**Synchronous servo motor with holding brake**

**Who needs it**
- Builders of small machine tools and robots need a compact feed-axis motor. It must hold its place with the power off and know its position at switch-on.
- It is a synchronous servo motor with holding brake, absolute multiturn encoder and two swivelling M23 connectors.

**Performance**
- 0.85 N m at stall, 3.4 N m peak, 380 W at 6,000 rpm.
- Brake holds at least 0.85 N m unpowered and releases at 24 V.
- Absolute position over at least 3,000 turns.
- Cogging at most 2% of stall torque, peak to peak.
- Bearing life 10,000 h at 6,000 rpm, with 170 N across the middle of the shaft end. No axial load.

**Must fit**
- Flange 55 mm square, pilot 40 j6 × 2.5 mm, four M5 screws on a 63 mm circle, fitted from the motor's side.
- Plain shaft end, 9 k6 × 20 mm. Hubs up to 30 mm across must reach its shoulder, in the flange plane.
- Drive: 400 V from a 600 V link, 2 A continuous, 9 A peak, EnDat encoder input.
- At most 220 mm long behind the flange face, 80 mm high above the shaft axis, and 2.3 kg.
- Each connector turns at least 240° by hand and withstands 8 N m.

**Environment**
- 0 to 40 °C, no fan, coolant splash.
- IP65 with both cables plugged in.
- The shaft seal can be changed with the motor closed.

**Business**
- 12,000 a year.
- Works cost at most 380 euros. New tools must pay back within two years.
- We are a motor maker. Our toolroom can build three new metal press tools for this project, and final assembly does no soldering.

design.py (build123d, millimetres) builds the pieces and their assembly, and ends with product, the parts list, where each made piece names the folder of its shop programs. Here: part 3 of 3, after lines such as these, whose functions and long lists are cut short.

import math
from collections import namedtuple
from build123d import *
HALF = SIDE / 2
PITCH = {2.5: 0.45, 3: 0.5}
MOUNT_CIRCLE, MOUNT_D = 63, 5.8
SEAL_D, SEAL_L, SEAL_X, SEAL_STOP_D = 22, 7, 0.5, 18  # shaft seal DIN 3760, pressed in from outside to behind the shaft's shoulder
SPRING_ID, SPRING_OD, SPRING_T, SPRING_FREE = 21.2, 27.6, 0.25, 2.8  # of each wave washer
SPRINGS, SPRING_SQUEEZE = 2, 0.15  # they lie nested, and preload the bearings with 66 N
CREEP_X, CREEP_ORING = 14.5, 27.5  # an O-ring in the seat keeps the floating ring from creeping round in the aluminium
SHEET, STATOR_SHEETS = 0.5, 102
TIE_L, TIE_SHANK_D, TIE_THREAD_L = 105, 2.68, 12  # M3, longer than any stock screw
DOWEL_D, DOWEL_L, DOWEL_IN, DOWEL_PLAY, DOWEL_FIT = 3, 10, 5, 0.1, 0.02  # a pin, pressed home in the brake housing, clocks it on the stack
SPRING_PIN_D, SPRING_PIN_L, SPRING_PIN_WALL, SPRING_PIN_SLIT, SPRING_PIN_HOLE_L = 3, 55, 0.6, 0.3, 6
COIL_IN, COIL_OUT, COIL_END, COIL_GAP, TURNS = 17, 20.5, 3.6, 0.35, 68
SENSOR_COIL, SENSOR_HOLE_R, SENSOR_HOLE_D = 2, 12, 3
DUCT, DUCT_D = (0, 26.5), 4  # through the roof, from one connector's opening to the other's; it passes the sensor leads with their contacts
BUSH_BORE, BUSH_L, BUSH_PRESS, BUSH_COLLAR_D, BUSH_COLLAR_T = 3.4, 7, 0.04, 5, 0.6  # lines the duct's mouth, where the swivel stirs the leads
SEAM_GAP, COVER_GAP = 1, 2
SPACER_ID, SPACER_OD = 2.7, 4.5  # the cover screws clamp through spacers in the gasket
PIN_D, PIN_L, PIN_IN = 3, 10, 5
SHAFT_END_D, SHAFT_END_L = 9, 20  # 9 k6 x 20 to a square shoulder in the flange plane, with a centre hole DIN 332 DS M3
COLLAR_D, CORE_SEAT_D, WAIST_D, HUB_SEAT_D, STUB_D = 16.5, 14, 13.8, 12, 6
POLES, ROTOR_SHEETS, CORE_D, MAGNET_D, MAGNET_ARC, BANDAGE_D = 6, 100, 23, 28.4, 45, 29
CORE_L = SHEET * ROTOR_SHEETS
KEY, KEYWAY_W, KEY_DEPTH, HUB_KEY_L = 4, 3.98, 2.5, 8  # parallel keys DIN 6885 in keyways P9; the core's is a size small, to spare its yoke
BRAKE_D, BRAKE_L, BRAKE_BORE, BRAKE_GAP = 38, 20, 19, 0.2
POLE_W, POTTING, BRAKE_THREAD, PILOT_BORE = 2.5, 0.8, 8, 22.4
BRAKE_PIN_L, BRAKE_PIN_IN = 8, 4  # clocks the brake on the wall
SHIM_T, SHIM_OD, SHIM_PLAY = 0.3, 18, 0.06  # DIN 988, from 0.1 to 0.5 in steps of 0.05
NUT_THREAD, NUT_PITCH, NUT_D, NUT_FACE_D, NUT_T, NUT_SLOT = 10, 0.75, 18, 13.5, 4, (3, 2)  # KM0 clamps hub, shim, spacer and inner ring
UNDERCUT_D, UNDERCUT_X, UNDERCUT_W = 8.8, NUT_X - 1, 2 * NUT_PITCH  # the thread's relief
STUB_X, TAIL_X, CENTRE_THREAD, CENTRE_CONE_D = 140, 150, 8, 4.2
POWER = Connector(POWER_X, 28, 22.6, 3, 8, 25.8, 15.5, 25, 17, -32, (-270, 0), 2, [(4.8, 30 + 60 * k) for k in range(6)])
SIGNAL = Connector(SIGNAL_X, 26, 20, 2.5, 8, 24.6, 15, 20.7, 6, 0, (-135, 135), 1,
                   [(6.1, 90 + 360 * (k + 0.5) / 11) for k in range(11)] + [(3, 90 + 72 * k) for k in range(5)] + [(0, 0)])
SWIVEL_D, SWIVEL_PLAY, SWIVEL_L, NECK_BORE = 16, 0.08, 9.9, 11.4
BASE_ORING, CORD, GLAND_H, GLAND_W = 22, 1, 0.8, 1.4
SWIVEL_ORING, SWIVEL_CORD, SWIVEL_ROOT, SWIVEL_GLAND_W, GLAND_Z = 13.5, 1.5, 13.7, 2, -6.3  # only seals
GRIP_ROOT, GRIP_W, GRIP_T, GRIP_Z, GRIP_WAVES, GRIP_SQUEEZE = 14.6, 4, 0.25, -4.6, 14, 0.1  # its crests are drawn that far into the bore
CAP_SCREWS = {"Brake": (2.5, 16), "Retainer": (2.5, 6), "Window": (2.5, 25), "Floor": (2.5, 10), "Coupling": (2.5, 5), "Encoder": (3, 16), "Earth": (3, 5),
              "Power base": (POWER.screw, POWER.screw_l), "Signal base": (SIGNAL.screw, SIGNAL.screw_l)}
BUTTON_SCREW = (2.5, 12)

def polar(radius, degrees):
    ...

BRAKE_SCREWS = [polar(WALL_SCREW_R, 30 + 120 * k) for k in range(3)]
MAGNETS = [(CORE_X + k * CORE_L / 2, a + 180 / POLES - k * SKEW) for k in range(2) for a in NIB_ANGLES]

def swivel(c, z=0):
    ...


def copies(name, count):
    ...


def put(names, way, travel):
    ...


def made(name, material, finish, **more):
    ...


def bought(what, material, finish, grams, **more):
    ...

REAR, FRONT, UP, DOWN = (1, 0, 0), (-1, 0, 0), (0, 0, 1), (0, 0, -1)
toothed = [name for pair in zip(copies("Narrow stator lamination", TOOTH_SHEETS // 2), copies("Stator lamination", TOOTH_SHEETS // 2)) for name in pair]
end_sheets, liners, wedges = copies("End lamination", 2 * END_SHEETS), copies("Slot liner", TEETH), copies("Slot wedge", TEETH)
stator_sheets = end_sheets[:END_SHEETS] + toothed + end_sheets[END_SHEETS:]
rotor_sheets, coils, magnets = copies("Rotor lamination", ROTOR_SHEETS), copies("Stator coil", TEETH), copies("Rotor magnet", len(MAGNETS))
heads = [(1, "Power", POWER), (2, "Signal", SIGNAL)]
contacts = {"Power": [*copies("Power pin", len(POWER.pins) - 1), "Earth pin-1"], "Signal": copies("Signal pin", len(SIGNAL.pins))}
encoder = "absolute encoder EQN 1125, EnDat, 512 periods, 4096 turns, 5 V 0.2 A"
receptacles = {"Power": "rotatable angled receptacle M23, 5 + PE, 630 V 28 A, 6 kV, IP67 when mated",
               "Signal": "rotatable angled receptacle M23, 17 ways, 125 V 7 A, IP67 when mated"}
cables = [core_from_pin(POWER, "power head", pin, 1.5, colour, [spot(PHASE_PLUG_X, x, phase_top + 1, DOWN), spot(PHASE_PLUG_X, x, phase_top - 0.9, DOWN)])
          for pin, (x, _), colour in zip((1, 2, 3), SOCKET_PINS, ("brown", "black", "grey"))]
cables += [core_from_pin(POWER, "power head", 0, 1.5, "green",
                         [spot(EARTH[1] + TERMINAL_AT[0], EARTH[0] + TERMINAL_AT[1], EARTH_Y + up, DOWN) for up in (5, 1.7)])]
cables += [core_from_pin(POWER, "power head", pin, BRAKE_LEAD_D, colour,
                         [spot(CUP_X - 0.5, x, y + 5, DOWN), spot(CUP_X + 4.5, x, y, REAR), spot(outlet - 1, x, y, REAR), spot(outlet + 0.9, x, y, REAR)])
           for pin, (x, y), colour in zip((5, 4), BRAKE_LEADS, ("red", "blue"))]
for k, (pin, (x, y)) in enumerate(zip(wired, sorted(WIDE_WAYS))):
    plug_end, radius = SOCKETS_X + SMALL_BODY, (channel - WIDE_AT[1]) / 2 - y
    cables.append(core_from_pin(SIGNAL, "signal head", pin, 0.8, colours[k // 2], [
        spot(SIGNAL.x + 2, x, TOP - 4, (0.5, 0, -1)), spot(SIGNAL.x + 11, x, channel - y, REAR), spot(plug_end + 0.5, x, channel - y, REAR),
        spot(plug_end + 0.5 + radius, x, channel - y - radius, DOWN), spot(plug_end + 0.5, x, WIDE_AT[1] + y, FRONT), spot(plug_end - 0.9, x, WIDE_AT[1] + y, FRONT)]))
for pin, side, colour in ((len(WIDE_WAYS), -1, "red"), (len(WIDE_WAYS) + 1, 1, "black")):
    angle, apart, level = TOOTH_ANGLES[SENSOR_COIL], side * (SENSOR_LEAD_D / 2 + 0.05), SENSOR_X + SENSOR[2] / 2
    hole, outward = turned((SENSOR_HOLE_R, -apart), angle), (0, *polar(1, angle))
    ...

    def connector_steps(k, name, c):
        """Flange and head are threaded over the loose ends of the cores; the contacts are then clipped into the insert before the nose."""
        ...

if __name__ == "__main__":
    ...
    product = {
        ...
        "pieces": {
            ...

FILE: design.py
            **made("Brake housing", "aluminium A380", "aluminium"),
            **made("Encoder housing", "aluminium A380", "aluminium"),
            **made("End cover", "aluminium A380", "aluminium"),
            **made("Stator lamination", "electrical steel M400-50A", "steel"),
            **made("Narrow stator lamination", "electrical steel M400-50A", "steel"),
            **made("End lamination", "electrical steel M400-50A", "steel"),
            **made("Rotor lamination", "electrical steel M400-50A", "steel"),
            **made("End insulator", "PBT-GF30 V0", "#e4dcc3 plastic"),
            **made("Brake guard", "PBT-GF30 V0", "#e4dcc3 plastic"),
            **made("Winding board", "FR4", "green plastic"),
            **made("Rating plate", "PET", "#dcdcd6 plastic"),
            **made("Shaft", "steel C45", "steel", threads=[
                {"male": True, "d": NUT_THREAD, "pitch": NUT_PITCH, "from": [0, 0, UNDERCUT_X + UNDERCUT_W], "to": [0, 0, STUB_X]}]),
            **made("Brake spacer", "brass C360", "brass"),
            **made("Balancing ring", "brass C360", "brass"),
            **made("Bearing retainer", "steel DC01", "zinc steel"),
            **made("Tie screw", "bolt steel 23MnB4", "zinc steel",
                   threads=[{"male": True, "d": 3, "pitch": PITCH[3], "from": [0, 0, TIE_THREAD_L - TIE_L], "to": [0, 0, -TIE_L]}]),
            **made("Housing gasket", "rubber NBR", "black rubber"),
            **made("Cover gasket", "rubber NBR", "black rubber"),
            # the receptacles come with flange, head, insert and contacts loose; the head comes with its three rings on
            "Power connector base": bought(receptacles["Power"] + f": flange {POWER.side}", "zinc", "nickel", 30),
            "Signal connector base": bought(receptacles["Signal"] + f": flange {SIGNAL.side}", "zinc", "nickel", 24),
            "Power connector elbow": bought(receptacles["Power"] + ": head, turned with 2.5 N m", "zinc", "nickel", 100),
            "Signal connector elbow": bought(receptacles["Signal"] + ": head, turned with 2.5 N m", "zinc", "nickel", 79),
            "Power insert": bought(receptacles["Power"] + ": chambered insert", "PBT-GF30 V0", "black plastic", 5),
            "Signal insert": bought(receptacles["Signal"] + ": insert", "PBT-GF30 V0", "black plastic", 3),
            "Power cap": bought("protective cap for an M23 power receptacle", "PP", "black plastic", 1.9),
            "Signal cap": bought("protective cap for an M23 signal receptacle", "PP", "black plastic", 1.6),
            "Friction ring": bought(f"tolerance ring {SWIVEL_D}x{GRIP_W}, slips at 2.5 N m", "stainless spring steel 301", "steel", 0.36, flexible=True),
            "Stator coil": bought(f"enamelled copper wire 0.355, class 200, {TURNS} turns, 1.5 ohm", "copper", "copper", 7.8),
            "Slot liner": bought("formed slot insulation with lips, aramid paper 0.25", "aramid paper", "#efe8d0 plastic", 0.35),
            "Slot wedge": bought("slot wedge with phase separator, T-profile, class F", "glass fibre", "#cfc58e plastic", 0.65),
            "Rotor magnet": bought(f"arc magnet NdFeB N38UH, {MAGNET_ARC} deg, {CORE_L / 2:g} long, magnetised parallel", "neodymium", "nickel", 5),
            "Rotor bandage": bought("glass-fibre banding tape with epoxy", "glass fibre", "#cfc58e plastic", 2.5),
            "Temperature sensor": bought("temperature sensor KTY84-130, bead and leads in two PTFE sleeves, reinforced insulation 4 kV", "epoxy", "white plastic", 0.1),
            "Brake magnet": bought("permanent-magnet holding brake 1 N m, 24 V 7 W: field body with leads", "steel", "blackened steel", 124, threads=[
                {"male": False, "d": 2.5, "pitch": PITCH[2.5], "from": [x, y, BRAKE_L], "to": [x, y, BRAKE_L - BRAKE_THREAD]} for x, y in BRAKE_SCREWS]),
            "Brake armature": bought("armature with hub for a holding brake 1 N m, bore 12", "steel", "steel", 35),
            "Encoder case": bought(encoder, "aluminium", "aluminium", 84),
            "Encoder board": bought(encoder, "FR4", "green plastic", 5),
            "Encoder shaft": bought(encoder, "steel", "steel", 9),
            "Front bearing outer ring": {"bought": "BEARING 6001"}, "Front bearing inner ring": {"bought": "BEARING 6001"},
            "Rear bearing outer ring": {"bought": "BEARING 6000"}, "Rear bearing inner ring": {"bought": "BEARING 6000"},
            "Shaft seal": bought(f"radial shaft seal DIN 3760 A 12x{SEAL_D}x{SEAL_L}", "rubber FKM", "black rubber", 3),
            "Wave spring": bought(f"bearing preload wave washer {SPRING_OD}x{SPRING_ID}x{SPRING_T}, free height {SPRING_FREE}", "spring steel", "blackened steel", 0.48, flexible=True),
            "Stack spring pin": bought(f"slotted spring pin ISO 8752 {SPRING_PIN_D}x{SPRING_PIN_L}, bright", "spring steel", "steel", 2),
            "Lock nut": bought(f"slotted lock nut KM0, M{NUT_THREAD}x{NUT_PITCH}, with locking patch", "steel", "steel", 4, threads=[
                {"male": False, "d": NUT_THREAD, "pitch": NUT_PITCH, "from": [0, 0, 0], "to": [0, 0, NUT_T]}]),
            "Brake shim": bought(f"shim washer DIN 988 {HUB_SEAT_D}x{SHIM_OD}x{SHIM_T}", "steel", "steel", 0.33),
            "Snap ring": bought(f"snap ring for a bore of {SWIVEL_D}, 1 x 1", "spring steel", "blackened steel", 0.4, flexible=True),
            "Core key": bought(f"parallel key DIN 6885 A {KEY}x{KEY}x{CORE_L:g}", "steel", "steel", 6),
            "Hub key": bought(f"parallel key DIN 6885 A {KEY}x{KEY}x{HUB_KEY_L}", "steel", "steel", 0.9),
            "Phase socket": bought("right-angle header, 3 ways at 4.2, 600 V 9 A", "PA66", "white plastic", 1.2),
            "Phase plug": bought("keyed latching crimp plug, 3 ways at 4.2, 600 V 9 A", "PA66", "white plastic", 1.2),
            "Encoder plug": bought("keyed latching crimp plug, 12 ways at 1.27, 1 A", "PA66", "black plastic", 0.6),
            "Power pin": bought("crimp contact pin 2 mm with retaining clip, gilded, 28 A", "brass", "gold", 0.55),
            "Earth pin": bought("leading earth contact pin 2 mm with retaining clip, gilded, 28 A", "brass", "gold", 0.6),
            "Signal pin": bought("crimp contact pin 1 mm with retaining clip, gilded, 7 A", "brass", "gold", 0.16),
            "Duct bush": bought(f"shouldered insulating bush {BUSH_BORE}x{DUCT_D}x{BUSH_L}", "PA66", "white plastic", 0.04),
            "Cover spacer": bought(f"spacer {SPACER_ID}x{SPACER_OD}x{COVER_GAP}", "brass", "nickel", 0.17),
            "Earth spring": bought("shell earthing spring for a contact pin of 2 mm", "beryllium copper", "gold", 0.1, flexible=True),
            "Earth lug": bought("toothed locking ring terminal M3, 0.5 mm2", "copper", "tin", 0.3),
            "Bearing O-ring": {"bought": f"ORING {CREEP_ORING}x{CORD}"},
            "Base O-ring": {"bought": f"ORING {BASE_ORING}x{CORD}"}, "Swivel O-ring": {"bought": f"ORING {SWIVEL_ORING}x{SWIVEL_CORD}"},
            "Stack dowel": {"bought": f"ISO2338 {DOWEL_D}x{DOWEL_L}"}, "Cover pin": {"bought": f"ISO2338 {PIN_D}x{PIN_L}"},
            "Brake pin": {"bought": f"ISO2338 {DOWEL_D}x{BRAKE_PIN_L}"},
            **{f"{name} screw": {"bought": f"ISO4762 M{d}x{length}", "finish": "zinc steel"} for name, (d, length) in CAP_SCREWS.items()},
            "Cover screw": {"bought": f"ISO7380 M{BUTTON_SCREW[0]}x{BUTTON_SCREW[1]}", "finish": "zinc steel"},
        },
        "bodies": {
            "stator": ["Drive shield-1"],
            "rotor": ["Shaft-1", "Core key-1", "Hub key-1", *copies("Balancing ring", 2), *rotor_sheets, *magnets, "Rotor bandage-1", "Brake armature-1",
                      "Front bearing inner ring-1", "Rear bearing inner ring-1", "Brake shim-1", "Brake spacer-1", "Lock nut-1",
                      "Encoder shaft-1", "Encoder screw-1"],
            **{f"{name.lower()} head": [f"{name} connector elbow-1", f"{name} insert-1", f"{name} cap-1", f"Swivel O-ring-{k}", f"Snap ring-{k}",
                                        f"Friction ring-{k}", *contacts[name], *["Earth spring-1"] * (c is POWER)] for k, name, c in heads},
        },
        # All screws have a precoated locking patch, and both end faces of the stack a film of flange sealant; neither is drawn
        "joins": [
            # both stacks are bonded by the baking varnish on their sheets
            *[[a, b, "glue"] for sheets in (stator_sheets, rotor_sheets) for a, b in zip(sheets, sheets[1:])],
            ["Stack dowel-1", "Brake housing-1", "press"], ["Brake pin-1", "Brake magnet-1", "press"],
            *[["Stack spring pin-1", name, "press"] for name in ("Drive shield-1", *stator_sheets[:-1])],  # the last sheet lies on its chamfer
            # the coils are wound round the teeth and both insulators, and the wound stator is then impregnated with resin
            ["End insulator-1", toothed[0], "glue"], ["End insulator-2", toothed[-1], "glue"],
            *[[liner_name, other, "glue"] for liner_name, wedge_name in zip(liners, wedges) for other in (toothed[0], wedge_name)],
            *[[name, "End insulator-2", "tie"] for name in coils], *[[name, "Winding board-1", "solder"] for name in coils],
            ["Winding board-1", "End insulator-2", "snap"], ["Brake guard-1", "Winding board-1", "glue"],
            ["Temperature sensor-1", coils[SENSOR_COIL], "glue"], ["Phase socket-1", "Winding board-1", "solder"],
            ["Phase plug-1", "Phase socket-1", "snap"], ["Encoder plug-1", "Encoder board-1", "snap"],
            ["Rating plate-1", stator_sheets[STATOR_SHEETS // 2], "glue"],  # self-adhesive, across all the sheets under it

            ["Rear bearing outer ring-1", "Brake housing-1", "press"], ["Shaft seal-1", "Drive shield-1", "press"], ["Duct bush-1", "Encoder housing-1", "press"],
            ["Bearing O-ring-1", "Front bearing outer ring-1", "press"],  # only squeezed: the ring still slides along it
            *[[name, "Shaft-1", "press"] for name in ("Core key-1", "Hub key-1", "Balancing ring-1", "Balancing ring-2", "Brake armature-1",
                                                      "Front bearing inner ring-1", "Rear bearing inner ring-1")],
            # the core is bonded to the shaft, so that its key has no backlash
            *[[name, "Shaft-1", "glue"] for name in rotor_sheets],
            # each magnet is glued across its half of the core, between two rows of nibs; listed are its bonds to bandage and ring
            *[[name, other, "glue"] for k, name in enumerate(magnets) for other in ("Rotor bandage-1", f"Balancing ring-{k // POLES + 1}")],
            *[[name, "End cover-1", "press"] for name in copies("Cover pin", 2)], *[[name, "Cover gasket-1", "press"] for name in copies("Cover spacer", 4)],
            # the nubs of the caps are ramped both ways, so that they pull off by hand when the machine is cabled
            *[[f"{name} {part}-1", f"{name} connector elbow-1", "snap"] for _, name, _ in heads for part in ("insert", "cap")],
            ["Earth spring-1", "Earth pin-1", "press"],
            *[[f"{ring}-{k}", f"{name} connector elbow-1", "snap"] for k, name, _ in heads for ring in ("Snap ring", "Friction ring")],
            *[[contact, f"{name} insert-1", "snap"] for name in contacts for contact in contacts[name]],
        ],
        "joints": [
            {"name": "shaft", "type": "hinge", "on": "stator", "moves": "rotor", "at": [0, 0, HALF], "axis": [1, 0, 0]},
            {"name": "power swivel", "type": "hinge", "on": "stator", "moves": "power head", "at": list(swivel(POWER).position), "axis": [0, 0, 1],
             "range": list(POWER.turns), "holds_by": ["Friction ring-1", "Power connector base-1"]},
            {"name": "signal swivel", "type": "hinge", "on": "stator", "moves": "signal head", "at": list(swivel(SIGNAL).position), "axis": [0, 0, 1],
             "range": list(SIGNAL.turns), "after": {"power swivel": -180 - POWER.swing}, "holds_by": ["Friction ring-2", "Signal connector base-1"]},
        ],
        "stops": [{"joint": f"{name.lower()} swivel", "at": end, "between": [f"{name} connector elbow-1", f"{name} connector base-1"]}
                  for _, name, c in heads for end in c.turns],
        "drives": [{"joint": "shaft", "by": [coils[0], magnets[0]], "rated": 0.85, "peak": 3.4, "speed": 36000, "brake": True}],
        "tools": [{"on": "Shaft-1", "at": [-SHAFT_END_L / 2, 0, HALF], "payload_kg": 17}],
        # the power cores wind up in the barrel as their insert goes home; the signal cores' spare length is drawn back into the cover
        "cables": cables,
        "order": [
            # The motor is built up on its shaft, which stands with its shoulder on a sleeve anvil; the shield rests on a sprung ring round that.
            # So the brake hub and the rear bearing are pressed against the shaft itself, and no force passes the front bearing or its spring.
            {"put": ["Shaft-1"]}, put("Balancing ring-1", REAR, 135), put("Core key-1", UP, 20), *[put(name, REAR, 130) for name in rotor_sheets],
            put("Balancing ring-2", REAR, 80), *[put(name, (0, *polar(1, a)), 15) for name, (_, a) in zip(magnets, MAGNETS)],
            {"put": ["Rotor bandage-1"], "in_place": "wound"}, put("Hub key-1", UP, 20),
            put(["Front bearing inner ring-1", "Front bearing outer ring-1"], FRONT, 45),
            {"group": "shield", "steps": [
                {"put": ["Drive shield-1"]}, *[put(name, REAR, 30) for name in copies("Wave spring", SPRINGS)], put("Bearing O-ring-1", REAR, 25)]},
            put("@shield", FRONT, 55),
            {"group": "stator", "steps": [
                {"put": stator_sheets[:1]}, *[put(name, REAR, 5) for name in stator_sheets[1:]], put("Stack spring pin-1", REAR, 60), put(liners, REAR, 60),
                put("End insulator-1", FRONT, 10), put("End insulator-2", REAR, 10), {"put": coils, "in_place": "wound"}, put(wedges, REAR, 70),
                put("Temperature sensor-1", REAR, 15), put("Winding board-1", REAR, 10), put("Phase socket-1", REAR, 10), put("Brake guard-1", REAR, 10)]},
            # the shield's ring is locked while the stator's spring pin is pressed home
            put("@stator", REAR, 140), put("Brake armature-1", REAR, 55), put("Brake shim-1", REAR, 45), put("Brake spacer-1", REAR, 45),
            # the brake is pinned and screwed into its housing on the bench, with its leads laid out through the connector's opening
            {"group": "brake", "steps": [{"put": ["Brake magnet-1"]}, put("Brake pin-1", REAR, 10)]},
            {"group": "housing", "steps": [
                {"put": ["Brake housing-1"]}, put("Stack dowel-1", FRONT, 10), put("@brake", FRONT, 60), put(copies("Brake screw", 3), REAR, 25)]},
            put("@housing", REAR, 80), put(copies("Tie screw", 4), REAR, 135),
            put(["Rear bearing inner ring-1", "Rear bearing outer ring-1"], REAR, 30), put("Lock nut-1", REAR, 20), put("Bearing retainer-1", REAR, 20),
            put(copies("Retainer screw", 3), REAR, 25),
            {"group": "encoder housing", "steps": [{"put": ["Encoder housing-1"]}, put("Duct bush-1", FRONT, 10)]},
            put("Housing gasket-1", REAR, 25), put("@encoder housing", REAR, 25), put(copies("Window screw", 2) + copies("Floor screw", 2), REAR, 45),
            put(["Encoder case-1", "Encoder board-1", "Encoder shaft-1"], REAR, 35), put("Encoder screw-1", REAR, 45), put(copies("Coupling screw", 2), REAR, 55),
            # both openings are still bare: the sensor leads are pushed from one to the other through the duct, and plug and lug go in on loose cores
            put("Phase plug-1", UP, 25), put("Earth lug-1", UP, 15), put("Earth screw-1", UP, 20),
            *connector_steps(*heads[1]), *connector_steps(*heads[0]), put("Encoder plug-1", REAR, 15),
            {"group": "gasket", "steps": [{"put": ["Cover gasket-1"]}, put(copies("Cover spacer", 4), REAR, 8)]}, put("@gasket", REAR, 40),
            {"group": "cover", "steps": [{"put": ["End cover-1"]}, put(copies("Cover pin", 2), FRONT, 10)]},
            put("@cover", REAR, 35), put(copies("Cover screw", 4), REAR, 40), put("Shaft seal-1", FRONT, 30), put("Rating plate-1", UP, 20),
        ],
        "show": [{"move": {"power swivel": -180 - POWER.swing}, "seconds": 1}, {"move": {"signal swivel": -90}, "seconds": 0.7},
                 {"move": {"shaft": 720}, "seconds": 1.3}, {"move": {"shaft": 630}, "seconds": 0.4}, {"move": {"shaft": 0}, "seconds": 1.2},
                 {"move": {"signal swivel": 0}, "seconds": 0.6}, {"move": {"power swivel": 0}, "seconds": 0.9}],
        "stands": False,
        "mounted": ["Drive shield-1"],
        "part_of": "feed axis of a machine tool or robot",
        "spec": {"grams": 2000, "volts": 400, "watts": 380, "ip": 65, "mates": [["Drive shield-1", f"PCD {MOUNT_CIRCLE}"]],
                 "loads": [*[{"joint": f"{name.lower()} swivel", "newton_metres": 8} for _, name, _ in heads], {"joint": "shaft", "newton_metres": 3.4},
                           {"on": "Shaft-1", "newtons": 170, "way": [0, 0, -1], "at": [-SHAFT_END_L / 2, 0, HALF]}]},
    }
